We want a folding quadcopter frame to sell to companies that build small crop sprayers and survey drones. They buy it bare and add their own motor pods, battery, flight controller, and tank or camera. Farmers carry the machine in a pickup and set it up at the field edge, so the arms must fold and lock by hand, without tools. Folded and without pods it should fit within 600 x 500 mm of floor and 600 mm of height. Expect about 2,000 a year. It sits in the middle of the market: it has to feel solid, but price counts.

Builders' pods clamp on a 35 mm round arm end, swing 24 inch propellers at 3,000 to 6,000 rpm and push up to 75 N each. Take-off mass goes up to 15 kg, with 5 kg of that as payload. The battery is a 44.4 V pack of up to 225 x 150 x 105 mm and 4 kg. Each pod may draw 30 A for a few seconds, and we supply the power distribution and the wiring to the arm ends. The flight controller weighs about 70 g, has M3 holes on a 45 mm square and dislikes rotor vibration. The payload hangs underneath, with at least 240 mm from its mount to the ground. Keep the frame under 3.5 kg without its electrics.

It will live in spray mist, dust and rain, so the electronics need protection, and a mechanic must be able to swap the power distribution without scrapping anything. People will land it badly: assume 4 g, level, at full mass. They will also lean on a folded arm, say 50 N at its end, and let go of an arm halfway through folding it. An arm must never fold in flight, even if somebody forgot to tighten its lock.

## Design

**What the loads say**

Four pods at 75 N give 300 N, twice the weight of a 15 kg machine. With the thrust 10 mm in from the tube's end, each arm brings 75 N x 0.346 m = 26 N m to a fold joint 209.5 mm from the centre. A 4 g landing is 15 kg x 4 x 9.81 = 589 N, or 147 N a leg. Pack and payload, 9 kg, press on their carrier with about 360 N.

**Which way the arms fold**

If the arms fold upward, lift tries to open the joint, and a forgotten lock lets an arm go in flight. If they fold sideways about an upright pin, the 26 N m crosses the pin's lugs. With lugs as tall as the 35 mm tube that is 740 N, and play in the bushes grows about tenfold at the tip.

I fold them downward, with the pivot 26.5 mm under the tube's axis. Lift then presses the joint shut, and the lock holds only the arm's own weight and landing shocks. The arm reaches 355.5 mm beyond the pivot, so a folded tip hangs 84 mm above the ground, which leaves room for a pod that reaches less than that past the tube, with its propeller folded or off. Rotors 10 mm in from the tube ends stand 785 mm from their neighbours, so 610 mm propellers clear each other by 175 mm.

**The fold joint**

The fixed half is a barrel on a short root tube, with two lugs below and a threaded nose, C-shaped in section, that the arm swings up into. The moving half, the knuckle, is bonded into the carbon tube. A heel on top of the knuckle meets a lip in the hinge's roof, about 41 mm above the pivot. If the lip takes all the lift, it sees 26 / 0.041 = 630 N. Without it, the open nose would carry the whole moment in bending. The pivot is a 6 mm steel pin in two flanged bushes.

A sleeve screws over the nose and closes the C on the tube. An over-centre latch would be quicker, but wear would leave it loose. The sleeve's 1 in 5 cone has 1.6 mm of spare thread and so takes up 0.3 mm of play. Its 4 mm pitch on a 43 mm thread locks itself, and a greased O-ring adds drag. It comes off after about five turns and a pull.

A dropped arm needs a brake. A disc spring draws the lugs onto two steel shims with 550 N. At a friction of 0.3 and a mean radius of 4.5 mm, two faces give 1.5 N m, which absorbs 2.4 J over 90 degrees. That is a 0.7 kg pod and arm falling 0.35 m. The folded stop is a spur under the pivot with a lever of only 14.5 mm, so 50 N at the tip puts 50 x 355.5 / 14.5 = 1.2 kN on it.

**Carrying the arms through the hub**

A moulded tub that held the arms directly would creep under steady bolt and clamp loads. Two 2 mm aluminium plates, 40 mm apart, carry them instead, and the tub and canopy only enclose. Each root tube lies in two pairs of clamp blocks between the plates. The moment reaches the plates as about 800 N of pull in one and push in the other, through two 5 mm keys in each: 400 N a key. The keys also fix the root's depth and roll.

The root tube is relieved to a 1.2 mm wall, except at its outer keys and hinge screws. Just outside the clamps it sees 75 N x 0.425 m = 32 N m on 1,041 mm³, or 31 MPa.

**Legs, skids and the battery cage**

The gear has two legs a side, in 17.2 x 1 mm aluminium tube splayed 20 degrees. Of 147 N, 50 N bends the leg. At the socket's mouth, 418 mm up, that gives 21 N m and 108 MPa; at the cross hole 314 mm up, the smaller section gives about the same. One leg a side would double it, and a landing on one skid would then reach 430 MPa and bend the tube.

The pack lies on a 2 mm tray under a 1.5 mm folded hood. Two 10 x 15 x 1 mm cross bars carry tray and payload out to the legs. Even with all 360 N at mid-width, each bar sees 90 N x 126 mm = 11.3 N m, or 63 MPa. M4 holes in the bars, 116 x 200 mm apart, take the payload's bracket. Two straps close the open end.

**Processes at 2,000 frames a year**

Hinges, knuckles, sleeves, sockets and tees come in fours, and the two kinds of rung in pairs, so moulds in glass-filled nylon (PA6-GF30) pay better than milling. They ask for draft and even walls. Fits that draft would spoil are cut afterwards: the hinge's root bore and bush seat, and the knuckle's eye. The sleeve is bored and threaded in one chucking, which keeps thread, cone and bore in line. The tub is also PA6-GF30 and the canopy is ASA.

Sixteen clamp halves a frame justify a die; one A380 casting serves above and below, and only the drilling differs. Plates, tray and hood are laser cut, so they need no tools of their own. Legs, skids and bars are sawn and drilled. Rubber parts are compression moulded. Carbon tubes, bushes, springs, connectors and screws are bought.

**Wires across a fold**

The battery's leads drop through a split grommet in the hub floor to a plug on the cage roof. A four-layer board with 3 oz copper is to feed four 40 A fuses and 30 A connectors; the model lacks its copper and fuses so far. Each arm's 8 mm loom runs inside root tube and arm. Folding takes up 42 mm of it, and the arm stores 75 mm of slack. A rubber bung, tied to the loom, keeps that pull off the connector.

The flight controller's deck stands on four silicone balls of 0.5 N/mm each. With 0.1 kg on them it swings at √(2,000 / 0.1) / 2π = 23 Hz, under the rotors' 50 to 100 Hz.

**Building and repairing it**

The floor plate gets its lower clamps and goes into the tub; sockets, board and grommet follow. Each root enters raised and drops onto its keys. Upper clamps and top plate close from above. Leg frames, cage, arms, sleeves and canopy come last.

To change the board, take off the canopy and deck, cut the loom ties, unplug the arms, undo the board's screws, pull the grommet and untie the battery plug. The board, 101.5 mm across its rounded corners, lifts out through the top plate's 104 mm opening.

**Check against the brief**

- Folded size: met, 533 x 439 x 538 mm against 600 x 500 x 600.
- Mass without electrics: estimated at 3.36 kg against 3.5, without the hinge catches below; to be weighed with them.
- Payload mount: met, 274 mm above ground against 240.
- Battery, 225 x 150 x 105 mm: met. The room is 231 mm long and, at its tapered closed end, 153 x 110 mm.
- Pod seat and propellers: met, 35 mm tube and 175 mm between propellers.
- Thrust of 75 N: the root tube is well inside its strength, at 31 MPa against about 275. Plates, clamps and fatigue at the key holes are to be worked out; the nylon joint is to be tested. Stronger pods don't suit this frame.
- Level 4 g landing: to be tested. The legs hold, at 108 MPa, but the nylon sockets need proof, and the tray's bent tabs also resist the legs' spreading and may take a set, which must be calculated before release. On one skid the legs reach 216 MPa, against a yield of about 275.
- 50 N on a folded arm: to be tested. The short spur is a weak spot, at an estimated 65 MPa in the knuckle.
- Dropped arm: to be tested, since it rests on the assumed friction.
- Tool-free folding: met, with a knurled sleeve; the hand force it takes is to be tested.
- Forgotten lock: missed in one case. Lift presses the joint shut, but if a rotor stops in flight, its arm sinks. Before release, each hinge needs a spring catch that snaps in as the arm comes up, lets go only by hand, and has been shown to carry arm and pod through a 4 g landing with the sleeve loose. The model doesn't have this catch yet.
- Power, 30 A a pod: missed at the battery plug. The arms' connectors are rated for it, but four pods alone take the plug's whole 120 A peak, and controller and pump come on top. It needs a larger plug; heating to be tested.
- Controller mount: met, M3 on 45 mm; isolation to be tested.
- Spray and dust: missed so far. Two 3 mm drains leave the hub floor open to mist, so the board needs a coating. Battery plug and arm-end sockets need seals, and the vented cage a sealed pack. None of these is in the model yet; once they are, the protection is to be tested.
- Board replacement: met; only cable ties are used up.
- Solid feel: not shown; the arm's stiffness at its tip has to be worked out.
- Price: not costed. The tub and canopy moulds make only 2,000 parts a year each.

design.py (build123d, millimetres) builds the pieces and their assembly, and ends with product, the parts list, where each made piece names the folder of its shop programs. Its other words: bodies: what moves as one, the first standing still; joins: how the copies of a body hold; joints: a tree, each at 0 in the pose drawn; after: joints that move first; holds_by: the pair that keeps a setting, or hand, or load; stops: copies that meet at the end of a range; cables: drawn only; order: each copy with the way it comes from, and how far; show: about six seconds of the product at work; comes_out: pulls right out; in_place: wound, tied or threaded where it sits; carries: the load of its use; yearly: how many are made in a year; spec: the ratings, loads, sizes and flows of such a product; tools: tool points with their payload. Part 1 of 2:

FILE: design.py
"""Folding X-quadcopter airframe for a crop sprayer: hub, four umbrella-folding arms, twin-leg skids and battery cage."""
import functools
import math

from build123d import *


# ---- Layout
ARM_Z = 466  # the plane of the arms; z = 0 of all hub and arm pieces
ARM_ANGLES = (45, 135, 225, 315)
TIP_R = 565
PIVOT_R = 209.5  # x = 0 of the hinge pieces
PIVOT_DROP = 26.5
FOLD = 90
TUBE_D, TUBE_BORE = 35, 33  # the seat of a 35 mm motor pod
M3_CLEAR, M25_CLEAR, CLINCH_HOLE, SUNK_HEAD = 3.4, 2.8, 4.2, 6.7
WASHERS = {3: (3.2, 7, 0.5), 4: (4.3, 9, 0.8)}  # ISO 7089: bore, outside, thickness
PLATE_T, DECK_T = 2, 1.5

# ---- Hub tub and canopy
HUB_SIDE = ((-148, 54), (-77, 125), (-13, 113), (76, 126), (151, 51))  # nose to tail
HUB_WALL_R = 143  # where an arm meets the wall
HUB_CORNER = 6
SEAM_Z, NOSE_SEAM_Z, NOSE_SEAM_X = 25, 5, (-145, -123)
SEAM_GAP = 2.4  # the black gasket fills it
TUB_BOTTOM, TUB_TAPER, TUB_WALL, TUB_FLOOR_T = -26, 8.5, 2.5, 2
TUB_FLOOR = TUB_BOTTOM + TUB_FLOOR_T
ROOT_BOSS_D = 42
ROOT_HOLE, ROOT_HOLE_Z = 38, 0.8  # behind the collar, with room to lift the root tube over its keys
TUB_HOLE, TUB_PAD_D = 6.2, 10.5  # 0.6 of float round each limiter, for shrinkage and swelling
DRAINS, DRAIN_D = [(side * 125, 0) for side in (-1, 1)], 3  # the hub drains and breathes through them
KEEL_BOTTOM, KEEL_R, KEEL_FINS, KEEL_FIN_PITCH = -37.5, 130.5, 5, 7
GROMMET_HOLE, GROMMET_D, GROMMET_LIP, GROMMET_SLIT = 30, 35, 1.5, 0.8  # the inlet, 24.6 across its corners, passes this hole before the grommet goes in
RUBBER_GRIP = 0.4  # a side, wherever moulded rubber is pushed on or in
CANOPY_WALL, CANOPY_EDGE = 2, 3
CANOPY_APEX, CANOPY_ARC = (4, 71), 320  # the crown is one arc from nose to tail
CREST_Y, CREST_RAKE = 77, 1 / 8  # the two crests close in toward the tail
CANOPY_ROWS = (  # x, height of the side shelf, height of the spine, depth of the valleys beside it
    (-160, 26, 0, 0.5), (-120, 38, 0, 1), (-80, 43, 0.5, 2), (-40, 46, 1, 2.5), (0, 46, 1, 3),
    (40, 41.5, 1.5, 3), (80, 34, 2, 2.5), (120, 32, 2, 2), (160, 27, 2, 1.5))
FLANK = ((3, 0.08), (7, 0.27), (13, 0.54), (21, 0.8), (31, 0.96), (43, 1), (60, 1), (85, 1))  # out from the crest, share of the fall
WELLS = [(x, side * y) for x, y in ((-131, 43), (-65, 108), (134, 43)) for side in (-1, 1)]
PROUD_SCREWS = [(68.5, side * 115) for side in (-1, 1)]
WELL_D, WELL_FLOOR_Z, PROUD_Z = 6.2, 25.3, 35.3
CANOPY_HOLE = 3.4  # 0.45 of float round each M2.5 screw
GASKET_T, GASKET_LIP = 3, 3  # 30 Shore A, squeezed by a fifth when the canopy's posts seat

# ---- Frame inside the hub
CLAMP_RS = (91, 124.5)
CLAMP_H, CLAMP_T, CLAMP_GAP, CLAMP_BOLT, CLAMP_WALL, CLAMP_WEB, CLAMP_DRAFT = 20, 7.8, 0.3, 21.5, 3, 2.4, 1.2  # its bolts take 0.6 N m, 1 kN each
CLAMP_TAPS = (9, 7.5)  # in a lower clamp: from the split, from the plate
KEY_D, KEY_H, KEY_HOLE = 5, 2, 5.2  # each clamp has a key into the root tube and one into its plate; 75 N of thrust puts 390 N on each
PLATE_TOP, PLATE_BOTTOM = CLAMP_H + PLATE_T, -CLAMP_H - PLATE_T
LIMITER_D, LIMITER_BORE = 5, 3.2
STUB_FROM, STUB_TO, STUB_BORE, STUB_CHAMFER = 79.5, 201.5, 29, 0.5
STUB_RELIEF, STUB_LAND, STUB_RAMP = 32.6, 8, 1.8  # the root tube keeps its full wall only at its outer keys and where it is tapped
BUNG_L, BUNG_WALL, BUNG_NECK, BUNG_NECK_L, SKIN = 6, 2, 11, 7, 1
SERVICE_HOLE = 104  # the board lifts out through the top plate with its battery leads, once the arms are unplugged, the grommet is out and the inlet untied
BOARD_W, BOARD_CORNER, BOARD_T, BOARD_HOLE, BOARD_POST = 80, 14, 1.6, 30, 10
BOARD_Z = PLATE_BOTTOM + BOARD_POST
OUTLET_X, XT60_PITCH, INLET_PITCH = 32.3, 7.2, 11
XT60_W, XT60_H, OUTLET_DRILL, INLET_DRILL = 15.5, 8, 2.7, 4.4
LOOM_D, SIGNAL_D, BATTERY_LEAD_D = 8, 2, 6.4  # an arm's sleeved loom, its signal pair, and silicone wire of 8 AWG
SIGNAL_PLUG, SIGNAL_SOCKET, SIGNAL_AT = (14, 7.8, 2.6), (17, 10.4, 3.8), (22, 12)  # keyed servo connectors; where the plugs wait on the deck
TIE_W, TIE_T, TIE_HEAD = 3.6, 1.2, (6.4, 6.2, 4.6)
OUTLET_R, OUTLET_Z = BOARD_W / 2, BOARD_Z + BOARD_T + XT60_H / 2
DAMPER_AT, DAMPER_D, DAMPER_H, DAMPER_HOLE, DAMPER_LIP, DAMPER_WALL = 43, 13, 10, 7, (10, 1.5), 0.8  # 0.5 N/mm each: deck and controller, 0.1 kg, swing at 23 Hz, under the rotors' 50 to 100
DECK_W, DECK_PATTERN = 100, 45  # M3 on a 45 square, for the flight controller
DECK_Z = PLATE_TOP + DAMPER_H

# ---- Fold joint, along the arm from the pivot
BARREL_D, BARREL_END, BARREL_BORE, BEAD_D = 39.4, -57, TUBE_D + 0.15, 42.4
BLOCK_BACK, BLOCK_FRONT, BLOCK_TOP, BLOCK_W = -1.5, 10, 22.5, 41
LUG_BACK, LUG_R, LUG_GAP, LUG_RIB, LUG_POCKET = -15.5, 7.5, 22.6, 1.4, 6.8
PAD_XS, PAD_D, PAD_R = (-49, -22), 7.5, 20.8
SIDE_BOSS_D, SIDE_NOTCH_D = 10, 2
PIN_D, BUSH_D, BUSH_FLANGE, BUSH_L, BUSH_WALL = 6, 8, 12, 8, 1
PIN_L, PIN_HEAD = 43.2, (9, 5)
PIN_TAP, PIN_DRILLED, BUSH_PRESS = 9, 10.5, 0.04
SHIM_D, SHIM_T = 12, 0.5  # the tongue's two friction faces
DISC_D, DISC_BORE, DISC_T, DISC_FITTED = 12, 6.2, 0.6, 0.69  # 0.95 high when free, 550 N as fitted: the fold drags with 1.5 N m, which takes up a dropped arm's 2.3 J
PIN_Z = -BLOCK_W / 2 - BUSH_WALL - DISC_FITTED  # the pin ends 0.5 short of its washer, so that the screw draws on the spring
SPUR_L, SPUR_LAND, SPUR_RELIEF = 16.5, 4, 0.4  # a spur under the tongue's eye folds up against an anvil under the barrel, which the root tube backs
ANVIL_BACK, FORK_LEAD = -SPUR_L - 1, 0.8
EYE_R, TONGUE_W, RING_FROM, RING_TO, SPIGOT_TO, KNUCKLE_BORE = 6.8, LUG_GAP - 2 * SHIM_T, 8.6, 14, 54, 25
RING_D = TUBE_D - 0.6  # it stays clear of the cradle
CHEEK_TOP, CHEEK_T, CHEEK_TO = 11, 3.2, 19  # two cheeks tie the tongue to the ring, and the loom runs between them
BUTT_X, BUTT_Z, BUTT_LAND, BUTT_RAMP = LUG_R + 0.3, CHEEK_TOP + 0.5, 2.4, 4  # a heel on top of the ring butts against a lip in the hinge's roof, so that lift presses the joint shut
THROAT_Z, THROAT_R = -17.6, 3  # the tongue, which lift pulls on, blends into the ring's underside
EYE_BORE, EYE_LEAD = PIN_D + 0.1, 0.6
TONGUE_CORES = ((5, -21, 1.4), (5.2, -16.1, 1.6), (-0.6, -18.2, 1.6), (-1.4, -34.1, 1.5))  # x, z, radius
CRADLE_D, SEAT_FROM, SEAT_D, SEAT_DROP = TUBE_D + 0.6, 38, TUBE_D + 0.3, 0.13  # the cradle is free of the arm but for the crown of the seat at its nose
CONE_FROM, CONE_TO, CONE_DS = 48, 54.5, (40.2, 37.6)  # the cone slopes 1 in 5
PITCH, THREAD_D, THREAD_ROOT, THREAD_TIP, THREAD_FROM, THREAD_TO = 4, 43, 40.4, 1.35, 12.5, 32  # 60 degree flanks
THREAD_PLAY, GROOVE_TURNS = 0.4, 6  # the play is on the diameter
TAKE_UP = 1.6  # free thread left for the cone, which can close 0.3 of play where 0.1 is drawn
SLEEVE_FROM, SLEEVE_TO, SLEEVE_BORE = BLOCK_FRONT + TAKE_UP, 67.5, TUBE_D + 0.15
SLEEVE_BEAD, SLEEVE_DS, SLEEVE_SHOULDER, KNURL_FROM, KNURL_DS = (49, 2), (48, 47), 47, 55.5, (44.2, 43.6)
SLEEVE_MOUTH, RELIEF_FROM, RELIEF_TO, RELIEF_D = 13.5, 30.5, 37, 43.6
SEAL_BORE, SEAL_CORD, SEAL_AT, SEAL_GROOVE = 34.5, 1.5, 64, (37.6, 2)  # squeezed 13% and fitted with silicone grease, the O-ring drags on the tube and keeps the sleeve from working loose
FLUTES, KNURLS = 36, 72
SLEEVE_TURNS = 12
COLLAR_D, COLLAR_RIBS = 49, 72
COLLAR_SQUEEZE = 1.3  # against the tub's wall
HOSE_TO = 300  # up to here the loom runs in a bonded polyurethane hose, stiff enough to push the 42 of a fold back into the arm
SLACK_PITCH, SLACK_R, SLACK_TURNS = 80, 12, 2.5  # beyond it the loom is limp: 75 of slack, tucked back from the tube's end, winds against the wall
XT60_NOSE, XT60_BACK, ARM_PLUG_L = 7.7, 16, 20
TIP_SOCKET_R, TIP_SOCKET_Z = TIP_R - 15 - XT60_NOSE, -10.55  # the sockets lie just inside the tube; a finger draws them 60 clear of it to plug the pod in

# ---- Landing gear; stations are measured up the leg from the skid's axis
TRACK, LEG_X, SPLAY = 506, 58, 20
LEG_D, LEG_WALL = 17.2, 1  # DN10 pipe size
LEG_FROM, LEG_TO = 10, 448
GEAR_BORE = LEG_D + 0.15
TEE_SCREWS, LOWER_RUNG_AT, SPARE_HOLE_AT, UPPER_RUNG_AT, LEG_PIN_AT = (0, 18), 120.5, 281, 314, 429
SKID_L, FOOT_FROM, FOOT_L, FOOT_D, FOOT_GROOVES = 428, 166.5, 53, 26, (28.5, 42.5)
TEE_L, TEE_D, TEE_TOP, TEE_PAD = 32, 21, 28, 12.3
RUNG_RING, RUNG_RING_L, RUNG_BAR, RUNG_SCREW_X, RUNG_PAD, RUNG_NUT_Y = 21.6, 23, (9, 14), 44.5, 11.7, 3
SOCKET_D, SOCKET_END, SOCKET_FLANGE, SOCKET_PITCH, SOCKET_RIB_X = 21.6, 418, 4, 14, 4.5
SPRING_PIN_D, SPRING_PIN_L, SPRING_PIN_WALL = 3, 22, 0.6  # flush with both sides of its socket
GEAR_HOLE = 3.2
LEG_HOLES = ((TEE_SCREWS[1], GEAR_HOLE), (SPARE_HOLE_AT, SPRING_PIN_D), (UPPER_RUNG_AT, GEAR_HOLE), (LEG_PIN_AT, SPRING_PIN_D))

# ---- Battery cage, for a pack of 230 x 150 x 108 or 225 x 155 x 115 at most
CAGE_X, CAGE_HALF, CAGE_Z, CAGE_H, CAGE_BEVEL = (-111, 121.5), 86, 291, 120, 8.5
HOOD_T, HOOD_BEND, TRAY_T, TRAY_BEND, END_WALL = 1.5, 1.5, 2, 2, 2
END_LIP, END_EAR = HOOD_T + 1.8, HOOD_T + 2.7  # from the hood's outside to the inside of the cage end's lip, and of its ears
RAIL, RAIL_L = 6, 220
RAIL_XS = [6 + 52.5 * k for k in range(-2, 3)]
RAIL_FOOT_XS = [(a + b) / 2 for a, b in zip(RAIL_XS, RAIL_XS[1:])]
VENT_PITCH, VENT_W, VENT_X, VENT_FIELD = 17.75, 8.3, -104.5, (-101, 112)
VENTS = {  # each diagonal of a side wall: its openings, from and to, above the tray
    -5: ((89, 105),), -4: ((68, 84), (89, 105)), -3: ((50, 69.5), (74, 84), (89, 105)),
    -2: ((32, 51), (55.5, 69.5), (74, 95.5), (100, 105)), -1: ((18, 32.5), (37, 69.5), (74, 88.5), (95, 105)),
    0: ((7, 17.5), (22.5, 51), (55.5, 84), (89, 105)), 1: ((7, 32.5), (37, 51), (55.5, 69.5), (74, 88.5), (95, 105)),
    2: ((7, 32.5), (37, 51), (55.5, 84), (89, 105)), 3: ((7, 17.5), (22.5, 69.5), (74, 95.5), (100, 105)),
    4: ((7, 32.5), (37, 51), (55.5, 95.5), (100, 105)), 5: ((7, 17.5), (22.5, 69.5), (74, 84), (89, 105)),
    6: ((7, 32.5), (37, 51), (55.5, 95.5), (100, 105)), 7: ((7, 17.5), (22.5, 69.5), (74, 84), (89, 96)),
    8: ((7, 32.5), (37, 51), (55.5, 69.5)), 9: ((7, 51),), 10: ((7, 17.5), (22.5, 40)), 11: ((7, 22),)}
ROOF_ROWS = ((22, 44), (49, 70))
TRAY_SLOTS = ((0, 0, 88), (22.5, 0, 132), (45, 0, 112), (67.5, 0, 96), (85, 36, 52), (85, -36, 52))  # x, y, length
TRAY_SLOT_W, TAB_W, TAB_HOLE_D = 10, 20, 4
END_SCREWS = [(-105.5, side * 45) for side in (-1, 1)]  # countersunk from inside the roof
END_POSTS, END_POST, END_PILOT = [(-107.8, side * 81.2) for side in (-1, 1)], (6.4, 11), 2.3  # in line with the rails, beside the pack
BAR_W, BAR_H, BAR_WALL, BAR_L, BAR_SCREW_Y, BAR_ACCESS = 10, 15, 1, 266, 126, 6.5  # two cross bars under the tray's ears
TANK_Y, TANK_HOLE = 100, 4.5  # M4 through the cross bars, 116 x 200, for the payload's bracket
BAR_SCREWS = [(sx * LEG_X, sy * BAR_SCREW_Y) for sx in (-1, 1) for sy in (-1, 1)]
STRAP_W, STRAP_T, STRAP_LAP, STRAP_X, STRAP_Y = 20, 1.5, 70, 113.5, 40  # two straps close the tail; a shorter pack takes them through the next slots in
INLET_X, INLET_SIZE, INLET_WAIST = 108, (24, 22, 11), (-6, 0.8)  # a tie in its waist holds it on the roof

UP = (Align.CENTER, Align.CENTER, Align.MIN)
DOWN = (Align.CENTER, Align.CENTER, Align.MAX)
SIN, COS = math.sin(math.radians(SPLAY)), math.cos(math.radians(SPLAY))
SKID_Z = FOOT_D / 2
SOCKET_TOP = (ARM_Z + TUB_BOTTOM - SKID_Z) / COS  # the station at which a leg's axis meets the tub
SOCKET_Y = TRACK / 2 - SOCKET_TOP * SIN
LUG_BOTTOM = -PIVOT_DROP - LUG_R
TAB_Y = TRACK / 2 - UPPER_RUNG_AT * SIN - RUNG_PAD * COS  # where the tray's tabs bear on the upper rungs
TAB_Z = SKID_Z + UPPER_RUNG_AT * COS - RUNG_PAD * SIN - CAGE_Z


def on_arm(angle, r, t):
    """The place in plan that lies r along an arm and t to its left."""
    a = math.radians(angle)
    return r * math.cos(a) - t * math.sin(a), r * math.sin(a) + t * math.cos(a)


CLAMP_BOLTS = [on_arm(a, r, t) for a in ARM_ANGLES for r in CLAMP_RS for t in (-CLAMP_BOLT, CLAMP_BOLT)]
CLAMP_KEYS = [on_arm(a, r, 0) for a in ARM_ANGLES for r in CLAMP_RS]
SHARED_X, SHARED_Y = on_arm(45, CLAMP_RS[1], CLAMP_BOLT)  # one screw of each leg socket goes on into an arm clamp
SOCKET_HOLES = [(side * (SHARED_X - LEG_X), SOCKET_Y - SHARED_Y + k * SOCKET_PITCH) for side in (-1, 1) for k in (0, 1)]
SHARED_BOLTS = [(sx * SHARED_X, sy * SHARED_Y) for sx in (-1, 1) for sy in (-1, 1)]
SOCKET_BOLTS = [(sx * x, sy * y) for sx in (-1, 1) for sy in (-1, 1)
                for x, y in ((SHARED_X, SHARED_Y - SOCKET_PITCH), (2 * LEG_X - SHARED_X, SHARED_Y), (2 * LEG_X - SHARED_X, SHARED_Y - SOCKET_PITCH))]
FLOOR_BOLTS = [p for p in CLAMP_BOLTS if min(math.dist(p, q) for q in SHARED_BOLTS) > 1]
BOARD_POSTS = [on_arm(a, BOARD_HOLE, BOARD_HOLE) for a in ARM_ANGLES]
INLET_PADS = [on_arm(-ARM_ANGLES[0], 0, side * INLET_PITCH / 2) for side in (1, -1)]  # on the board: plus, minus
DAMPERS = [(sx * DAMPER_AT, sy * DAMPER_AT) for sx in (-1, 1) for sy in (-1, 1)]


# ---------------------------------------------------------------- Hub
def both_sides(side):
    """A closed outline, anticlockwise, from the half of it that has y > 0."""
    return [(x, -y) for x, y in side] + list(side[::-1])


def drawn_in(corners, inset):
    """The corners of an anticlockwise outline, with each side moved in by inset."""
    ring, out = [Vector(p) for p in corners], []
    for before, here, after in zip(ring[-1:] + ring, ring, ring[1:] + ring[:1]):
        a, b = (Vector(0, 0, 1).cross(way.normalized()) for way in (here - before, after - here))
        moved = here + (a + b) * (inset / (1 + a.dot(b)))
        out.append((moved.X, moved.Y))
    return out


def hub_outline(z, inset, corner):
    with BuildSketch(Plane.XY.offset(z)) as outline:
        Polygon(*drawn_in(both_sides(HUB_SIDE), inset), align=None)
        fillet(outline.vertices(), corner)
    return outline.sketch


def hub_body(levels, corner=HUB_CORNER):
    """A faceted body through the hub's outline at each (z, inset)."""
    with BuildPart() as body:
        loft([hub_outline(z, inset, corner) for z, inset in levels], ruled=True)
    return body.part


def under_seam(lift=0.0, reach=220):
    """All that lies below the seam, which dips at the nose."""
    with BuildPart() as below:
        with BuildSketch(Plane.XZ) as side:
            Polygon((-reach, -reach), (reach, -reach), (reach, SEAM_Z + lift), (NOSE_SEAM_X[1], SEAM_Z + lift),
                    (NOSE_SEAM_X[0], NOSE_SEAM_Z + lift), (-reach, NOSE_SEAM_Z + lift), align=None)
            fillet(side.vertices().filter_by(lambda v: abs(v.X - NOSE_SEAM_X[1]) < 0.1), 10)
        extrude(amount=reach, both=True)
    return below.part


def arm_plane(angle, r):
    """Square to an arm, r from the hub's centre; its x points to the arm's left and its y up."""
    return Plane(origin=(*on_arm(angle, r, 0), 0), x_dir=on_arm(angle, 0, 1), z_dir=on_arm(angle, 1, 0))


def keel():
    """The finned keel under the root of an arm that lies along x."""
    with BuildPart() as part:
        for fin in range(KEEL_FINS):
            for z, thick in ((KEEL_BOTTOM + 1, 1.6), (-12, 2.2)):
                with BuildSketch(Plane.XY.offset(z)):
                    with Locations((KEEL_R + 6, (fin - KEEL_FINS // 2) * KEEL_FIN_PITCH)):
                        Rectangle(8 + thick, thick)
            loft(ruled=True)
        with Locations((KEEL_R + 19, 0, KEEL_BOTTOM)):
            Cylinder(16, 60, rotation=(90, 0, 0), mode=Mode.SUBTRACT)
        for z, back, thick, wide in ((KEEL_BOTTOM, KEEL_R + 0.3, 1.9, 41), (TUB_BOTTOM + 1, KEEL_R, 4, 55)):
            with BuildSketch(Plane.XY.offset(z)):
                with Locations((back + thick / 2, 0)):
                    Rectangle(thick, wide)
        loft(ruled=True)
    return part.part


def tub_room():
    return hub_body(((TUB_FLOOR, TUB_TAPER + 2), (0.4, TUB_WALL + 0.45), (SEAM_Z + 5, TUB_WALL - 0.1)), HUB_CORNER - 2)


@functools.cache
def tub_moulding():
    with BuildPart() as tub:
        add(hub_body(((TUB_BOTTOM, TUB_TAPER), (-TUB_BOTTOM, 0.9 - TUB_TAPER)), HUB_CORNER + 2))
        for angle in ARM_ANGLES:
            with BuildSketch(arm_plane(angle, HUB_WALL_R + 5)):
                Circle(ROOT_BOSS_D / 2)
            extrude(amount=-20)
        add(hub_body(((TUB_BOTTOM - 4, 0.96), (SEAM_Z + 5, -0.09))), mode=Mode.INTERSECT)
        with PolarLocations(0, 4, ARM_ANGLES[0]):
            add(keel())
        add(tub_room(), mode=Mode.SUBTRACT)
        add(under_seam(-SEAM_GAP), mode=Mode.INTERSECT)
        for angle in ARM_ANGLES:
            with BuildSketch(arm_plane(angle, HUB_WALL_R + 5)):
                with Locations((0, ROOT_HOLE_Z)):
                    Circle(ROOT_HOLE / 2)
            extrude(amount=-20, mode=Mode.SUBTRACT)
        with Locations([(x, y, PLATE_BOTTOM) for x, y in SOCKET_BOLTS + SHARED_BOLTS]):  # the floor plate stands on pads over the leg sockets
            Cone(TUB_PAD_D / 2 + 0.1, TUB_PAD_D / 2, PLATE_BOTTOM - TUB_FLOOR + 0.5, align=DOWN)
            Cone(TUB_HOLE / 2, TUB_HOLE / 2 + 0.1, PLATE_BOTTOM - TUB_BOTTOM, align=DOWN, mode=Mode.SUBTRACT)
        with Locations([(x, y, TUB_FLOOR) for x, y in DRAINS]):
            Cylinder(DRAIN_D / 2, TUB_FLOOR_T, align=DOWN, mode=Mode.SUBTRACT)
    return tub.part


def make_tub():
    with BuildPart() as tub:
        add(tub_moulding())
        with Locations((0, 0, TUB_FLOOR)):
            Hole(GROMMET_HOLE / 2)
    return tub.part


def canopy_section(row, sunk):
    """Across the canopy: spine, valley, crest, hollow flank and shelf; sunk is the depth under its skin."""
    x, shelf, spine, valley = row
    rise = math.sqrt(CANOPY_ARC ** 2 - (x - CANOPY_APEX[0]) ** 2)
    crown, crest = CANOPY_APEX[1] - CANOPY_ARC + rise, CREST_Y - CREST_RAKE * x
    half = [(0.2 * crest, crown + 0.75 * spine - 0.1 * valley), (0.4 * crest, crown - 0.6 * valley), (0.6 * crest, crown - valley),
            (0.8 * crest, crown - 0.5 * valley), (crest - 6, crown), (crest - 1.5, crown)]
    half += [(crest + out, crown + (shelf - crown) * share) for out, share in FLANK]
    line = [Vector(x, -y, z) for y, z in half[::-1]] + [Vector(x, 0, crown + spine)] + [Vector(x, y, z) for y, z in half]
    ways = [(b - a).normalized() for a, b in zip(line[:1] + line, line[1:] + line[-1:])]
    line = [p + Vector(0, way.Z, -way.Y * CANOPY_ARC / rise) * sunk for p, way in zip(line, ways)]
    steps = [15, 31, 46, 61, 71, 75.5, *(CREST_Y + 1.1 * out for out, _ in FLANK)]
    top = Edge.make_spline(line, parameters=[-s for s in steps[::-1]] + [0] + steps)
    corners = [line[-1], Vector(x, line[-1].Y, -10), Vector(x, line[0].Y, -10), line[0]]
    return Face(Wire([top, *(Edge.make_line(a, b) for a, b in zip(corners, corners[1:]))]))


@functools.cache
def canopy_body(sunk):
    with BuildPart() as body:
        loft([canopy_section(row, sunk) for row in CANOPY_ROWS])
        add(hub_body(((-5, sunk - 0.52), (SEAM_Z + 60, sunk + 1.05)), HUB_CORNER - sunk), mode=Mode.INTERSECT)
        if not sunk:
            fillet(body.faces().sort_by(Axis.Z)[-1].edges(), CANOPY_EDGE)
    return body.part


def canopy_room():
    """The room under the canopy, round its eight screw posts."""
    with BuildPart() as room:
        add(canopy_body(CANOPY_WALL))
        with Locations(Pos(Z=PLATE_TOP)):
            with Locations(WELLS):
                Cone(WELL_D / 2 + 1.4, WELL_D / 2 + 1.9, 30, align=UP, mode=Mode.SUBTRACT)
            with Locations(PROUD_SCREWS):
                Cone(3.3, 3.8, 30, align=UP, mode=Mode.SUBTRACT)
    return room.part


@functools.cache
def make_canopy():
    with BuildPart() as canopy:
        add(canopy_body(0))
        add(canopy_room(), mode=Mode.SUBTRACT)
        with BuildPart(mode=Mode.SUBTRACT):  # the skirt ends at the seam; the posts reach a little lower
            add(under_seam())
            with Locations(Pos(Z=PLATE_TOP - 1)):
                with Locations(WELLS + PROUD_SCREWS):
                    Cylinder(6, 30, align=UP, mode=Mode.SUBTRACT)
        for places, z in ((WELLS, WELL_FLOOR_Z), (PROUD_SCREWS, PROUD_Z)):
            with Locations([(x, y, z) for x, y in places]):
                Cone(WELL_D / 2 - 0.15, WELL_D / 2 + 0.15, 30, align=UP, mode=Mode.SUBTRACT)
                Cylinder(CANOPY_HOLE / 2, 30, mode=Mode.SUBTRACT)
    return canopy.part


def make_gasket():
    with BuildPart() as gasket:
        extrude(hub_outline(-10, 0.5, HUB_CORNER), 50)
        add(under_seam(-SEAM_GAP), mode=Mode.SUBTRACT)
        with BuildPart():
            extrude(hub_outline(-10, TUB_WALL + 0.5, HUB_CORNER - 2), 50)
            add(under_seam(-SEAM_GAP - GASKET_LIP), mode=Mode.SUBTRACT)
        add(under_seam(GASKET_T - SEAM_GAP), mode=Mode.INTERSECT)
        extrude(hub_outline(-10, TUB_WALL + 1.7, HUB_CORNER - 3), 50, mode=Mode.SUBTRACT)
    return gasket.part


def make_grommet():
    """Opens at its slit to go over the battery's two leads, and the floor's hole squeezes it shut on them; two skinned holes are cut open to the slit for the buyer's pump and sensor leads."""
    with BuildPart() as grommet:
        with Locations((0, 0, -GROMMET_LIP), (0, 0, TUB_FLOOR_T)):
            Cylinder(GROMMET_D / 2, GROMMET_LIP, align=UP)
        fillet(grommet.edges(), 0.5)
        Cylinder(GROMMET_HOLE / 2 + RUBBER_GRIP, TUB_FLOOR_T, align=UP)
        with GridLocations(0, INLET_PITCH, 1, 2):
            Cylinder(BATTERY_LEAD_D / 2 - RUBBER_GRIP, 20, mode=Mode.SUBTRACT)
        with Locations((0, -INLET_PITCH / 2)):
            Box(GROMMET_SLIT, GROMMET_D, 20, align=(Align.CENTER, Align.MIN, Align.CENTER), mode=Mode.SUBTRACT)
        with Locations([(x, 0, SKIN - GROMMET_LIP) for x in (-8, 8)]):
            Cylinder(2.5, 20, align=UP, mode=Mode.SUBTRACT)
    return grommet.part


def arm_windows():
    """The openings that both hub plates have between the two clamps of each arm."""
    inner, outer, half = CLAMP_RS[0] + 7, CLAMP_RS[1] - 15, 13
    with BuildSketch() as openings:
        with PolarLocations((inner + outer) / 2, 4, ARM_ANGLES[0]):
            RectangleRounded(outer - inner, 2 * half, 5)
    return openings.sketch


def floor_plate_flat():
    with BuildSketch() as flat:
        Polygon(*both_sides(((-110, 73), (-74.5, 108.5), (-41, 107.5), (-31, 98), (31, 98), (41, 107.5), (74.5, 108.5), (110, 73))), align=None)
        fillet(flat.vertices(), 4)
        Circle(34, mode=Mode.SUBTRACT)
        add(arm_windows(), mode=Mode.SUBTRACT)
        with Locations((-77, 0), (77, 0)):
            RectangleRounded(44, 74, 14, mode=Mode.SUBTRACT)
        with Locations((0, -69), (0, 69)):
            RectangleRounded(66, 32, 14, mode=Mode.SUBTRACT)
        with Locations(CLAMP_BOLTS):
            Circle(M3_CLEAR / 2, mode=Mode.SUBTRACT)
        with Locations(CLAMP_KEYS):
            Circle(KEY_HOLE / 2, mode=Mode.SUBTRACT)
        with Locations(SOCKET_BOLTS + BOARD_POSTS):
            Circle(CLINCH_HOLE / 2, mode=Mode.SUBTRACT)
    return flat.sketch


def make_floor_plate():
    with BuildPart() as plate:
        extrude(floor_plate_flat(), PLATE_T)
    return plate.part


def top_plate_flat():
    with BuildSketch() as flat:
        Polygon(*both_sides(((-138, 37), (-138, 54), (-76, 116), (-58, 115), (-28, 102), (28, 102), (62, 118.5), (74, 120.5), (141, 54), (141, 37))), align=None)
        with Locations((-140, 0), (143, 0)):
            Rectangle(68, 66, mode=Mode.SUBTRACT)
        fillet(flat.vertices().filter_by(lambda v: abs(abs(v.Y) - 37) > 0.1), 4)
        Circle(SERVICE_HOLE / 2, mode=Mode.SUBTRACT)
        add(arm_windows(), mode=Mode.SUBTRACT)
        with Locations((-78, 0), (78, 0)):
            SlotOverall(60, 24, rotation=90, mode=Mode.SUBTRACT)
        with Locations((0, -76), (0, 76)):
            SlotOverall(60, 20, mode=Mode.SUBTRACT)
        with GridLocations(218, 104, 2, 2):
            Circle(10, mode=Mode.SUBTRACT)
        with Locations(CLAMP_KEYS):
            Circle(KEY_HOLE / 2, mode=Mode.SUBTRACT)
        with Locations(CLAMP_BOLTS):
            Circle(M3_CLEAR / 2, mode=Mode.SUBTRACT)
        with Locations(WELLS + PROUD_SCREWS):
            Circle(CLINCH_HOLE / 2, mode=Mode.SUBTRACT)
        with Locations(DAMPERS):
            Circle(DAMPER_HOLE / 2, mode=Mode.SUBTRACT)
    return flat.sketch


def make_top_plate():
    with BuildPart() as plate:
        extrude(top_plate_flat(), PLATE_T)
    return plate.part


def deck_flat():
    with BuildSketch() as flat:
        RectangleRounded(DECK_W, DECK_W, 7)
        with PolarLocations(37, 4):
            SlotOverall(54, 12, rotation=90, mode=Mode.SUBTRACT)
        with GridLocations(DECK_PATTERN, DECK_PATTERN, 2, 2):
            Circle(M3_CLEAR / 2, mode=Mode.SUBTRACT)
        with Locations(DAMPERS):
            Circle(DAMPER_HOLE / 2, mode=Mode.SUBTRACT)
    return flat.sketch


def make_deck():
    with BuildPart() as deck:
        extrude(deck_flat(), DECK_T)
    return deck.part


def clamp_casting():
    """Half of a tube clamp; the tube's axis is its x. Both halves come from one die."""
    high, seat = CLAMP_H - CLAMP_GAP, TUBE_D / 2
    foot, top = CLAMP_T / 2, CLAMP_T / 2 - high * math.tan(math.radians(CLAMP_DRAFT))
    with BuildPart() as clamp:
        with BuildSketch(Plane.XY.offset(CLAMP_GAP)):
            Rectangle(CLAMP_T - 1, 2 * CLAMP_BOLT)
        extrude(amount=high, taper=CLAMP_DRAFT)
        Cylinder(seat + CLAMP_WALL, CLAMP_T, rotation=(0, 90, 0), mode=Mode.INTERSECT)
        with BuildSketch(Plane.XY.offset(CLAMP_GAP)):
            Rectangle(CLAMP_WEB, 2 * CLAMP_BOLT)
        extrude(amount=high, taper=CLAMP_DRAFT)
        with Locations([(0, y, CLAMP_GAP) for y in (-CLAMP_BOLT, 0, CLAMP_BOLT)]):
            Cone(foot, top, high, align=UP)
        Cylinder(seat, 2 * CLAMP_T, rotation=(0, 90, 0), mode=Mode.SUBTRACT)
        add(turned([(seat - KEY_H, 0), (seat - KEY_H, KEY_D / 2 - 0.45), (seat - KEY_H + 0.4, KEY_D / 2 - 0.1), (seat, KEY_D / 2), (CLAMP_H, KEY_D / 2),
                    (CLAMP_H + KEY_H - 0.5, KEY_D / 2 - 0.05), (CLAMP_H + KEY_H - 0.1, KEY_D / 2 - 0.45), (CLAMP_H + KEY_H - 0.1, 0)], Axis.Z))
    return clamp.part


def make_upper_clamp():
    with BuildPart() as clamp:
        add(clamp_casting())
        with GridLocations(0, 2 * CLAMP_BOLT, 1, 2):
            Cylinder(M3_CLEAR / 2, CLAMP_H, align=UP, mode=Mode.SUBTRACT)
    return clamp.part


def make_lower_clamp():
    with BuildPart() as clamp:
        add(clamp_casting())
        with GridLocations(0, 2 * CLAMP_BOLT, 1, 2):
            Cylinder(2.5 / 2, CLAMP_H, align=UP, mode=Mode.SUBTRACT)
            for z, depth, align in zip((CLAMP_GAP, CLAMP_H), CLAMP_TAPS, (UP, DOWN)):
                with Locations((0, 0, z)):
                    Cylinder(3 / 2, depth, align=align, mode=Mode.SUBTRACT)
    return clamp.part


def make_power_board():
    with BuildPart() as board:
        with BuildSketch():
            RectangleRounded(BOARD_W, BOARD_W, BOARD_CORNER)
            with GridLocations(2 * BOARD_HOLE, 2 * BOARD_HOLE, 2, 2):
                Circle(3.2 / 2, mode=Mode.SUBTRACT)
            with Locations(INLET_PADS):
                Circle(INLET_DRILL / 2, mode=Mode.SUBTRACT)
            with Locations([on_arm(turn, OUTLET_X, side * XT60_PITCH / 2) for turn in range(0, 360, 90) for side in (-1, 1)]):
                Circle(OUTLET_DRILL / 2, mode=Mode.SUBTRACT)
        extrude(amount=BOARD_T)
    return board.part


# ---------------------------------------------------------------- Arm
def turned(profile, axis=Axis.X):
    """A body of revolution from (station, radius) pairs."""
    with BuildPart() as body:
        with BuildSketch(Plane.XZ):
            Polygon(*(profile if axis == Axis.X else [(r, s) for s, r in profile]), align=None)
        revolve(axis=axis)
    return body.part


def thread_groove(station, floor, mouth):
    """One right-hand turn of the thread's groove about x, starting underneath; floor and mouth are radii."""
    flare = abs(mouth - floor) * math.tan(math.radians(30))
    corners = [(floor, -THREAD_TIP / 2), (mouth, -THREAD_TIP / 2 - flare), (mouth, THREAD_TIP / 2 + flare), (floor, THREAD_TIP / 2)]
    section = Face(Wire.make_polygon([(r, 0, s) for r, s in corners]))
    return Solid.sweep(section, Edge.make_helix(PITCH, PITCH, floor), is_frenet=True).moved(Location((station, 0, 0), (0, 90, 0)))


def root_bore():
    """(station, radius) from the hub's end to the hinge's, with a land at the outer keys and under each ring of screws."""
    lands = [(land + side * reach, bore / 2) for land in (CLAMP_RS[1] - PIVOT_R, *PAD_XS)
             for side, reach, bore in ((-1, STUB_LAND / 2 + STUB_RAMP, STUB_RELIEF), (-1, STUB_LAND / 2, STUB_BORE), (1, STUB_LAND / 2, STUB_BORE), (1, STUB_LAND / 2 + STUB_RAMP, STUB_RELIEF))]
    return [(STUB_FROM - PIVOT_R, STUB_RELIEF / 2), *lands, (STUB_TO - PIVOT_R, STUB_RELIEF / 2)]


def make_root_tube():
    start, end, outer = STUB_FROM - PIVOT_R, STUB_TO - PIVOT_R, TUBE_D / 2
    with BuildPart() as tube:
        add(turned([*root_bore(), (end, outer - STUB_CHAMFER), (end - STUB_CHAMFER, outer), (start + STUB_CHAMFER, outer), (start, outer - STUB_CHAMFER)]))
        for turn in (-90, 0, 90):
            with Locations([Location((x, 0, 0), (turn, 0, 0)) for x in PAD_XS]):
                Cylinder(2.5 / 2, TUBE_D, align=UP, mode=Mode.SUBTRACT)
        with Locations([(r - PIVOT_R, 0, 0) for r in CLAMP_RS]):
            Cylinder(KEY_HOLE / 2, 2 * TUBE_D, mode=Mode.SUBTRACT)
    return tube.part


def make_root_bung():
    """Keeps spray out of the hub, and the fold's pull off the arm's plug: a tie draws its neck tight on the loom. The neck faces the hub:
    with the tie cut, the loom slides through it and the plug comes off its outlet. x = 0 is the root tube's end."""
    flange, grip = TUBE_D / 2 - 0.2, STUB_RELIEF / 2 + RUBBER_GRIP
    with BuildPart() as bung:
        add(turned([(-BUNG_WALL, 0), (-BUNG_WALL, flange), (0, flange), (0, grip), (BUNG_L - 1.5, grip), (BUNG_L, grip - 0.8), (BUNG_L, grip - BUNG_WALL), (1, grip - BUNG_WALL - 0.2), (1, 0)]))
        with BuildSketch(Plane.YZ):
            with Locations((0, OUTLET_Z)):
                Circle(BUNG_NECK / 2)
        extrude(amount=-BUNG_WALL - BUNG_NECK_L)
        with Locations((0, 0, OUTLET_Z)):
            Cylinder(LOOM_D / 2 - RUBBER_GRIP, 6 * BUNG_L, rotation=(0, 90, 0), mode=Mode.SUBTRACT)
    return bung.part


def make_root_collar():
    length, outer = PIVOT_R + BARREL_END - HUB_WALL_R + COLLAR_SQUEEZE, COLLAR_D / 2
    with BuildPart() as collar:
        with BuildSketch(Plane.XZ):
            with BuildLine():
                Polyline((outer - 3.2, length), (TUBE_D / 2 - RUBBER_GRIP, length), (TUBE_D / 2 - RUBBER_GRIP, 0), (outer, 0))
                RadiusArc((outer, 0), (outer - 3.2, length), -20)
            make_face()
        revolve(axis=Axis.Z)
        with PolarLocations(outer - 1.05, COLLAR_RIBS):
            with Locations(Location((0, 0, length / 2), (0, -16.5, 0))):
                Cylinder(0.55, length - 1, mode=Mode.SUBTRACT)
    return collar.part


def cradle():
    """The threaded nose of the hinge, which the arm swings up into"""
    with BuildPart() as nose:
        add(turned([(BLOCK_FRONT - 1, 0), (CONE_TO, 0), (CONE_TO, CONE_DS[1] / 2), (CONE_FROM, CONE_DS[0] / 2), (THREAD_TO + 1.4, CONE_DS[0] / 2),
                    (THREAD_TO, THREAD_D / 2), (BLOCK_FRONT + 1, THREAD_D / 2), (BLOCK_FRONT - 1, CONE_DS[0] / 2 - 0.4)]))
        for turn in range(-1, GROOVE_TURNS):  # the groove runs on to the block
            add(thread_groove(THREAD_FROM + turn * PITCH, THREAD_ROOT / 2, THREAD_D / 2 + 0.2), mode=Mode.SUBTRACT)
        with BuildSketch(Plane.XZ):
            Polygon((0, -30), (CONE_TO + 1, -30), (CONE_TO + 1, -1), (RELIEF_TO, -6), (0, -6), align=None)
        extrude(amount=30, both=True, mode=Mode.SUBTRACT)
    return nose.part


def lug_pockets():
    """The pockets between the ribs that fan out from the pivot."""
    with BuildSketch() as pockets:
        Polygon((LUG_BACK + LUG_RIB, LUG_BOTTOM + LUG_RIB), (-3, LUG_BOTTOM + LUG_RIB), (LUG_R - LUG_RIB, -PIVOT_DROP), (LUG_R - LUG_RIB, 1.3), (-0.4, 1.3),
                (-2, -4.5), (LUG_BACK + LUG_RIB, -11.3), align=None)
        fillet(pockets.vertices().sort_by(Axis.Y)[:2].sort_by(Axis.X)[0], 2.5)
        with Locations((0, -PIVOT_DROP)):
            Circle(BUSH_FLANGE / 2 + 1, mode=Mode.SUBTRACT)
            with PolarLocations(15, 3, 120, 90):
                Rectangle(30, LUG_RIB, mode=Mode.SUBTRACT)
        with Locations((1.7, -10)):
            Rectangle(LUG_RIB, 30, mode=Mode.SUBTRACT)
    return [face for face in pockets.faces() if face.area > 10]


def drafted(face, start, length, draft=1.0):
    """A side view drawn out from y = start toward -y, narrowing as it goes, and its mirror image."""
    with BuildPart() as body:
        with BuildSketch(Plane.XZ.offset(-start)):
            add(face)
        extrude(amount=length, taper=draft)
        mirror(about=Plane.XZ)
    return body.part


def barrel_core():
    """The barrel's bore as moulded: the root tube's seat has draft, which is bored out, and a ramp leads the loom under the lip"""
    bore, shoulder, back = BARREL_BORE / 2, STUB_TO - PIVOT_R, BUTT_X - BUTT_LAND
    with BuildPart() as core:
        add(turned([(BARREL_END - 1, 0), (LUG_R + 1, 0), (LUG_R + 1, bore - 1.1), (shoulder, bore - 0.9), (shoulder, bore - 0.48), (BARREL_END + 1, bore - 0.03), (BARREL_END - 1, bore + 1)]))
        with BuildSketch(Plane.XZ):
            Polygon((back, BUTT_Z + 0.1), (BLOCK_FRONT, BUTT_Z - 0.1), (BLOCK_FRONT, bore), (back - BUTT_RAMP, bore), align=None)
        extrude(amount=bore, both=True, mode=Mode.SUBTRACT)
    return core.part


def fork_room():
    """The cradle, open underneath, and the fork, whose roof at the back is the anvil"""
    gap, mouth, anvil = LUG_GAP / 2, LUG_GAP / 2 + FORK_LEAD, EYE_R - PIVOT_DROP
    with BuildPart() as room:
        for x, diameter, drop in ((BUTT_X, CRADLE_D, 0), (SEAT_FROM - 4, CRADLE_D, 0), (SEAT_FROM, SEAT_D, SEAT_DROP), (CONE_TO + 1, SEAT_D, SEAT_DROP)):
            with BuildSketch(Plane.YZ.offset(x)):
                with Locations((0, -drop)):
                    Circle(diameter / 2)
                    Polygon((-diameter / 2, 0), (-diameter / 2 - 0.7, -40), (diameter / 2 + 0.7, -40), (diameter / 2, 0), align=None)
        loft(ruled=True)
        with BuildPart():
            with BuildSketch(Plane.YZ):
                Polygon((0, LUG_BOTTOM - 1), (mouth, LUG_BOTTOM - 1), (gap, LUG_BOTTOM + 1.4), (gap, anvil), (gap - 0.12, -8), (0, -8), align=None)
                mirror(about=Plane.YZ)
            extrude(amount=2 * RING_TO, both=True)
            with BuildSketch(Plane.XZ):
                Polygon((ANVIL_BACK - 1, LUG_BOTTOM - 1), (RING_TO, LUG_BOTTOM - 1), (RING_TO, -8), (-EYE_R - 0.3, -8), (-EYE_R - 0.5, anvil), (ANVIL_BACK - 1, anvil), align=None)
            extrude(amount=mouth, both=True, mode=Mode.INTERSECT)
    return room.part


def pivot_core(diameter, half):
    """The pivot's hole as moulded, with draft from both sides."""
    with BuildPart() as core:
        with Locations([Location((0, 0, -PIVOT_DROP), (turn, 0, 0)) for turn in (-90, 90)]):
            Cone(diameter / 2 - 0.55, diameter / 2 - 0.3, half, align=UP)
    return core.part


def reamed(moulding, diameter):
    with BuildPart() as piece:
        add(moulding)
        with Locations((0, 0, -PIVOT_DROP)):
            Cylinder(diameter / 2, 2 * BLOCK_W, rotation=(90, 0, 0), mode=Mode.SUBTRACT)
    return piece.part


@functools.cache
def hinge_moulding():
    half = BLOCK_W / 2
    side = [(LUG_BACK, LUG_BOTTOM), (LUG_R + 0.2, LUG_BOTTOM), (LUG_R + 0.2, -8), (BLOCK_FRONT + 0.1, -6), (BLOCK_FRONT + 0.1, BLOCK_TOP + 0.1),
            (BLOCK_BACK - 0.1, BLOCK_TOP + 0.1), (BLOCK_BACK - 0.1, 2), (-3, -3.3), (LUG_BACK, -10)]
    with BuildPart() as hinge:
        for y in (-half, 0, half):  # the block and its lugs
            with BuildSketch(Plane.XZ.offset(y)) as section:
                Polygon(*drawn_in(side, abs(y) / 95), align=None)
                fillet(section.vertices().group_by(Axis.Y)[0].sort_by(Axis.X)[-1], LUG_R - abs(y) / 95)
                fillet(section.vertices().group_by(Axis.Y)[0].sort_by(Axis.X)[0], 4 - abs(y) / 95)
        loft(ruled=True)
        for pocket in lug_pockets():
            add(drafted(pocket, half, LUG_POCKET), mode=Mode.SUBTRACT)
        add(turned([(BARREL_END, 0), (LUG_R - 1, 0), (LUG_R - 1, BARREL_D / 2), (BARREL_END + 3.5, BARREL_D / 2), (BARREL_END + 2, BEAD_D / 2),
                    (BARREL_END + 0.5, BEAD_D / 2), (BARREL_END, BEAD_D / 2 - 0.5)]))
        add(cradle())
        with BuildSketch(Plane.XZ):
            with Locations((ANVIL_BACK, EYE_R - PIVOT_DROP)):
                Rectangle(LUG_BACK + 1 - ANVIL_BACK, 6, align=Align.MIN)
        extrude(amount=LUG_GAP / 3, both=True, taper=1)
        for turn in (-90, 0, 90):
            with Locations([Location((x, 0, 0), (turn, 0, 0)) for x in PAD_XS]):
                with Locations((0, 0, PAD_R)):
                    Cone(PAD_D / 2 + 0.2, PAD_D / 2, 2, align=DOWN)
                Cylinder(M25_CLEAR / 2, TUBE_D, align=UP, mode=Mode.SUBTRACT)
        with Locations([Location((sum(PAD_XS) / 2, 0, 0), (turn, 0, 0)) for turn in (-90, 90)]):
            with Locations((0, 0, THREAD_D / 2)):
                Cone(SIDE_BOSS_D / 2 + 0.2, SIDE_BOSS_D / 2, 3, align=DOWN)
        with Locations([Location((sum(PAD_XS) / 2, side * BARREL_D / 2, SIDE_BOSS_D / 2), (-side * 90, 0, 0)) for side in (-1, 1)]):
            Cone(SIDE_NOTCH_D / 2 - 0.1, SIDE_NOTCH_D / 2, 2, align=UP, mode=Mode.SUBTRACT)
        add([barrel_core(), fork_room(), pivot_core(BUSH_D, half)], mode=Mode.SUBTRACT)
        with Locations(Location((0, -half, -PIVOT_DROP), (90, 0, 0)), Location((0, half, -PIVOT_DROP), (-90, 0, 0))):
            Cone(BUSH_D / 2 - 0.5, BUSH_D / 2 + 0.6, 1.1, align=DOWN, mode=Mode.SUBTRACT)
        with BuildSketch(Plane.XY.offset(BLOCK_TOP + 0.5)):
            with Locations((2.8, -6), (2.8, 6)):
                Rectangle(5.6, 8.4)
        extrude(amount=-4.5, taper=1, mode=Mode.SUBTRACT)
        with Locations([(3.8, y, BLOCK_TOP + 1) for y in (-14.7, 14.7)]):
            Cone(1.55, 1.75, 11.9, align=DOWN, mode=Mode.SUBTRACT)
    return hinge.part


def make_hinge():
    with BuildPart() as hinge:
        add(reamed(hinge_moulding(), BUSH_D))
        with BuildSketch(Plane.YZ.offset(BARREL_END)):
            Circle(BARREL_BORE / 2)
        extrude(amount=STUB_TO - PIVOT_R - BARREL_END, mode=Mode.SUBTRACT)
    return hinge.part


def knuckle_core():
    """The way for the loom: round in the spigot, and narrowed to a slot between the cheeks, which an XT60 passes on edge."""
    inner = TONGUE_W / 2 - CHEEK_T
    with BuildPart() as core:
        add(turned([(-EYE_R - 1, 0), (SPIGOT_TO + 1, 0), (SPIGOT_TO + 1, KNUCKLE_BORE / 2 + 1.8), (-EYE_R - 1, KNUCKLE_BORE / 2 - 0.3)]))
        with BuildSketch():
            Polygon((-EYE_R - 1, inner - 0.1), (RING_FROM + 1.5, inner + 0.1), (CHEEK_TO, TUBE_D / 2), (-EYE_R - 1, TUBE_D / 2), align=None)
            mirror(about=Plane.XZ)
        extrude(amount=TUBE_D, both=True, mode=Mode.SUBTRACT)
    return core.part

@functools.cache
def knuckle_moulding():
    spigot, tip, back = TUBE_BORE / 2 - 0.1, -PIVOT_DROP - SPUR_L, SPUR_RELIEF - EYE_R
    with BuildSketch() as side:
        Polygon((-EYE_R, tip), (2 - EYE_R, tip), (RING_FROM - 0.6, -PIVOT_DROP - 3), (RING_FROM + 0.7, THROAT_Z), (RING_TO - 1.5, THROAT_Z + 1.2), (RING_TO - 1.5, CHEEK_TOP), (RING_FROM - 4, CHEEK_TOP),
                (back, -PIVOT_DROP + 5), (back, tip + SPUR_LAND + 1), (-EYE_R, tip + SPUR_LAND), align=None)
        fillet(side.vertices().filter_by(lambda v: abs(v.Y + PIVOT_DROP) < 6), EYE_R)
        fillet(side.vertices().filter_by(lambda v: abs(v.Y - THROAT_Z) < 0.1), THROAT_R)
    with BuildSketch() as heel:
        Polygon((BUTT_X, CHEEK_TOP - 1), (RING_TO, CHEEK_TOP - 1), (RING_TO, RING_D / 2), (BUTT_X, RING_D / 2), align=None)
    with BuildPart() as knuckle:
        add(drafted(heel.face(), 0, TONGUE_W / 2, 0.5))
        Cylinder(RING_D / 2 - 0.3, 2 * RING_TO, rotation=(0, 90, 0), mode=Mode.INTERSECT)
        add(drafted(side.face(), 0, TONGUE_W / 2, 0.6))
        for x, z, radius in TONGUE_CORES:
            with Locations([Location((x, side * 1.2, z), (-side * 90, 0, 0)) for side in (-1, 1)]):
                Cone(radius - 0.2, radius, TONGUE_W / 2, align=UP, mode=Mode.SUBTRACT)
        add(turned([(RING_FROM - 0.3, 0), (SPIGOT_TO, 0), (SPIGOT_TO, spigot - 0.6), (SPIGOT_TO - 1.5, spigot), (RING_TO, spigot), (RING_TO, RING_D / 2),
                    (RING_FROM + 1, RING_D / 2), (RING_FROM + 0.2, RING_D / 2 - 0.8)]))
        add([knuckle_core(), pivot_core(EYE_BORE, TONGUE_W / 2)], mode=Mode.SUBTRACT)
        with Locations([Location((0, side * TONGUE_W / 2, -PIVOT_DROP), (-side * 90, 0, 0)) for side in (-1, 1)]):
            Cone(EYE_BORE / 2 - 0.5, EYE_BORE / 2 + EYE_LEAD, EYE_LEAD + 0.5, align=DOWN, mode=Mode.SUBTRACT)
    return knuckle.part


def make_knuckle():
    return reamed(knuckle_moulding(), EYE_BORE)


def make_arm_tube():
    with BuildPart() as tube:
        with BuildSketch(Plane.YZ.offset(RING_TO)):
            Circle(TUBE_D / 2)
            Circle(TUBE_BORE / 2, mode=Mode.SUBTRACT)
        extrude(amount=TIP_R - PIVOT_R - RING_TO)
    return tube.part


def sleeve_outside():
    bead, shoulder = SLEEVE_FROM + SLEEVE_BEAD[1], SLEEVE_SHOULDER
    with BuildPart() as body:
        add(turned([(SLEEVE_FROM, 0), (SLEEVE_TO, 0), (SLEEVE_TO, KNURL_DS[1] / 2 - 1.3), (SLEEVE_TO - 1.3, KNURL_DS[1] / 2), (KNURL_FROM, KNURL_DS[0] / 2),
                    (shoulder, SLEEVE_DS[1] / 2), (bead, SLEEVE_DS[0] / 2), (bead - 0.6, SLEEVE_BEAD[0] / 2 - 0.05), (SLEEVE_FROM, SLEEVE_BEAD[0] / 2)]))
        for count, start, length, radius, wide in ((FLUTES, bead + 0.6, 37, SLEEVE_DS[0] / 2 + 0.4, 0.9), (KNURLS, KNURL_FROM + 0.4, 12, KNURL_DS[0] / 2 + 0.25, 0.55)):
            with Locations(Plane.YZ.offset(start)):
                with PolarLocations(radius, count):
                    with Locations(Rot(0, -0.6, 0)):
                        Cone(wide, wide + length / 110, length, align=UP, mode=Mode.SUBTRACT)
    return body.part


def sleeve_bore():
    """(station, radius) from the mouth to the tip: counterbore, thread, relief, cone and the bore that carries the tube."""
    minor, relief = (THREAD_ROOT + THREAD_PLAY) / 2, RELIEF_D / 2
    slope = (CONE_DS[0] - CONE_DS[1]) / 2 / (CONE_TO - CONE_FROM)
    return [(SLEEVE_FROM, relief), (SLEEVE_MOUTH, relief), (SLEEVE_MOUTH + 0.8, minor), (RELIEF_FROM, minor), (RELIEF_FROM, relief), (RELIEF_TO, relief), (RELIEF_TO, minor),
            (CONE_FROM - (minor - CONE_DS[0] / 2) / slope, minor), (CONE_TO + 2, CONE_DS[1] / 2 - 2 * slope), (CONE_TO + 3.5, SLEEVE_BORE / 2), (SLEEVE_TO, SLEEVE_BORE / 2)]


SLEEVE_THREAD_FROM = THREAD_FROM - PITCH / 2 + 0.15  # its flank bears on the cradle's thread


@functools.cache
def make_sleeve():
    with BuildPart() as sleeve:
        add(sleeve_outside())
        add(turned([(SLEEVE_FROM, 0), *sleeve_bore(), (SLEEVE_TO, 0)]), mode=Mode.SUBTRACT)
        for turn in range(GROOVE_TURNS):
            add(thread_groove(SLEEVE_THREAD_FROM + turn * PITCH, (THREAD_D + THREAD_PLAY) / 2, THREAD_ROOT / 2), mode=Mode.SUBTRACT)
        with Locations(Plane.YZ.offset(SEAL_AT)):
            Cylinder(SEAL_GROOVE[0] / 2, SEAL_GROOVE[1], mode=Mode.SUBTRACT)
    return sleeve.part


def make_pivot_pin():
    head, high = PIN_HEAD[0] / 2, PIN_HEAD[1]
    with BuildPart() as pin:
        add(turned([(-high, 0), (-high, head - 0.4), (0.4 - high, head), (0, head), (0, PIN_D / 2), (PIN_L - 0.3, PIN_D / 2), (PIN_L, PIN_D / 2 - 0.3), (PIN_L, 2),
                    (PIN_L - PIN_TAP, 2), (PIN_L - PIN_TAP, 1.65), (PIN_L - PIN_DRILLED, 1.65), (PIN_L - PIN_DRILLED - 1, 0)], Axis.Z))
    return pin.part


# ---------------------------------------------------------------- Landing gear
def cross_holes(places, diameter):
    """Holes square to the plane of the legs, at (x, z)."""
    with BuildPart() as holes:
        with BuildSketch(Plane.XZ):
            with Locations(places):
                Circle(diameter / 2)
        extrude(amount=30, both=True)
    return holes.part


def make_leg():
    with BuildPart() as leg:
        with BuildSketch(Plane.XY.offset(LEG_FROM)):
            Circle(LEG_D / 2)
            Circle(LEG_D / 2 - LEG_WALL, mode=Mode.SUBTRACT)
        extrude(amount=LEG_TO - LEG_FROM)
        for station, diameter in LEG_HOLES:
            add(cross_holes([(0, station)], diameter), mode=Mode.SUBTRACT)
    return leg.part


def make_skid():
    with BuildPart() as skid:
        with BuildSketch(Plane.YZ):
            Circle(LEG_D / 2)
            Circle(LEG_D / 2 - LEG_WALL, mode=Mode.SUBTRACT)
        extrude(amount=SKID_L / 2, both=True)
        add(cross_holes([(-LEG_X, 0), (LEG_X, 0)], GEAR_HOLE), mode=Mode.SUBTRACT)
    return skid.part


def make_foot():
    outer, bore, depth = FOOT_D / 2, LEG_D / 2 - RUBBER_GRIP, SKID_L / 2 - FOOT_FROM
    first, second = FOOT_GROOVES
    with BuildPart() as foot:
        with BuildSketch(Plane.XZ) as section:
            Polygon((0, bore + 0.8), (1.4, bore), (depth, bore), (depth, 0), (FOOT_L, 0), (FOOT_L, outer - 1.8), (second, outer), (first - 1, outer), (0, outer - 2.2), align=None)
            fillet(section.vertices().group_by(Axis.X)[-1].sort_by(Axis.Y)[-1], 3.5)
            with Locations((first, outer), (second, outer)):
                SlotOverall(3.6, 2, rotation=90, mode=Mode.SUBTRACT)
        revolve(axis=Axis.X)
    return foot.part


def lead_in(start, end):
    """A bore for the gear's tube, with a lead-in at its start."""
    way, bore = math.copysign(1, end - start), GEAR_BORE / 2
    return [(start - way, 0), (start - way, bore + 0.4), (start, bore + 0.4), (start + 0.6 * way, bore), (end, bore), (end, 0)]


def screw_pads(places, reach, diameter):
    """Flats for a screw's head and its nut, at (x, z)."""
    with BuildPart() as pads:
        for turn in (-90, 90):
            with Locations([Location((x, 0, z), (turn, 0, 0)) for x, z in places]):
                Cone(diameter / 2 + 0.6, diameter / 2, reach, align=UP)
    return pads.part


def tee_cores():
    """The two halves of the skid's bore, and the leg's bore with the ledge that the leg stands on."""
    leg = lead_in(TEE_TOP, LEG_FROM)[:-1] + [(LEG_FROM, LEG_D / 2 - LEG_WALL - 0.1), (0, LEG_D / 2 - LEG_WALL - 0.3), (0, 0)]
    return [turned(lead_in(side * TEE_L / 2, 0)) for side in (1, -1)] + [turned(leg, Axis.Z)]


def make_tee():
    with BuildPart() as tee:
        with BuildSketch(Plane.XZ) as section:
            Polygon((0, 0.3 - TEE_D / 2), (11.3, 0.3 - TEE_D / 2), (12, 2), (TEE_D / 2, TEE_TOP), (0, TEE_TOP), align=None)
            fillet(section.vertices().group_by(Axis.Y)[0].sort_by(Axis.X)[-1], TEE_D / 2)
        revolve(axis=Axis.Z)
        Cylinder(TEE_D / 2, TEE_L, rotation=(0, 90, 0))
        add(screw_pads([(0, z) for z in TEE_SCREWS], TEE_PAD, 6.6))
        add(tee_cores(), mode=Mode.SUBTRACT)
        add(cross_holes([(0, z) for z in TEE_SCREWS], M3_CLEAR), mode=Mode.SUBTRACT)
    return tee.part


def rung_core(side):
    """From one end to the middle: the legs' bores, three lightening slots, and the slits that the clamp screws draw shut."""
    end = RUNG_RING_L / 2
    with BuildPart() as core:
        with Locations((-LEG_X, 0, 0), (LEG_X, 0, 0)):
            add(turned(lead_in(side * end, 0), Axis.Z))
        with BuildSketch(Plane.XY.offset(side * (end + 1))):
            with GridLocations(26.7, 0, 3, 1):
                SlotOverall(24.9, 4.8)
            with GridLocations(2 * RUNG_SCREW_X, 0, 2, 1):
                Rectangle(16, 1.5)
        extrude(amount=-side * (end + 1), taper=0.6)
    return core.part


def rung(pads):
    end, ring, (thick, high) = RUNG_RING_L / 2, RUNG_RING / 2, RUNG_BAR
    screws = [(side * RUNG_SCREW_X, 0) for side in (-1, 1)]
    with BuildSketch() as front:
        Rectangle(2 * LEG_X, high)
    with BuildPart() as part:
        add(drafted(front.face(), 0, thick / 2))
        with Locations((-LEG_X, 0, 0), (LEG_X, 0, 0)):
            add(turned([(-end, 0), (-end, ring + 0.6), (1 - end, ring + 0.6), (1.8 - end, ring), (end - 1.8, ring), (end - 1, ring + 0.6), (end, ring + 0.6), (end, 0)], Axis.Z))
        with Locations([Location((x, 0, 0), (-90, 0, 0)) for x, _ in screws]):
            Cone(5.2, 4.8, RUNG_NUT_Y + 3, align=UP)
        if pads:
            add(screw_pads([(-LEG_X, 0), (LEG_X, 0)], RUNG_PAD, 7))
            add(cross_holes([(-LEG_X, 0), (LEG_X, 0)], M3_CLEAR), mode=Mode.SUBTRACT)
        with BuildSketch(Plane.XZ.offset(-RUNG_NUT_Y)):  # each lock nut sits in a pocket
            with Locations(screws):
                RegularPolygon(5.7 / 2, 6, major_radius=False, rotation=30)
        extrude(amount=-10, mode=Mode.SUBTRACT)
        for side in (-1, 1):
            add(rung_core(side), mode=Mode.SUBTRACT)
        add(cross_holes(screws, M3_CLEAR), mode=Mode.SUBTRACT)
    return part.part


def make_lower_rung():
    return rung(pads=False)


def make_upper_rung():
    return rung(pads=True)


def leg_plane(station):
    """In a leg socket: square to the leg, z up along it."""
    return Plane(origin=(0, (station - SOCKET_TOP) * SIN, (station - SOCKET_TOP) * COS), x_dir=(1, 0, 0), z_dir=(0, SIN, COS))
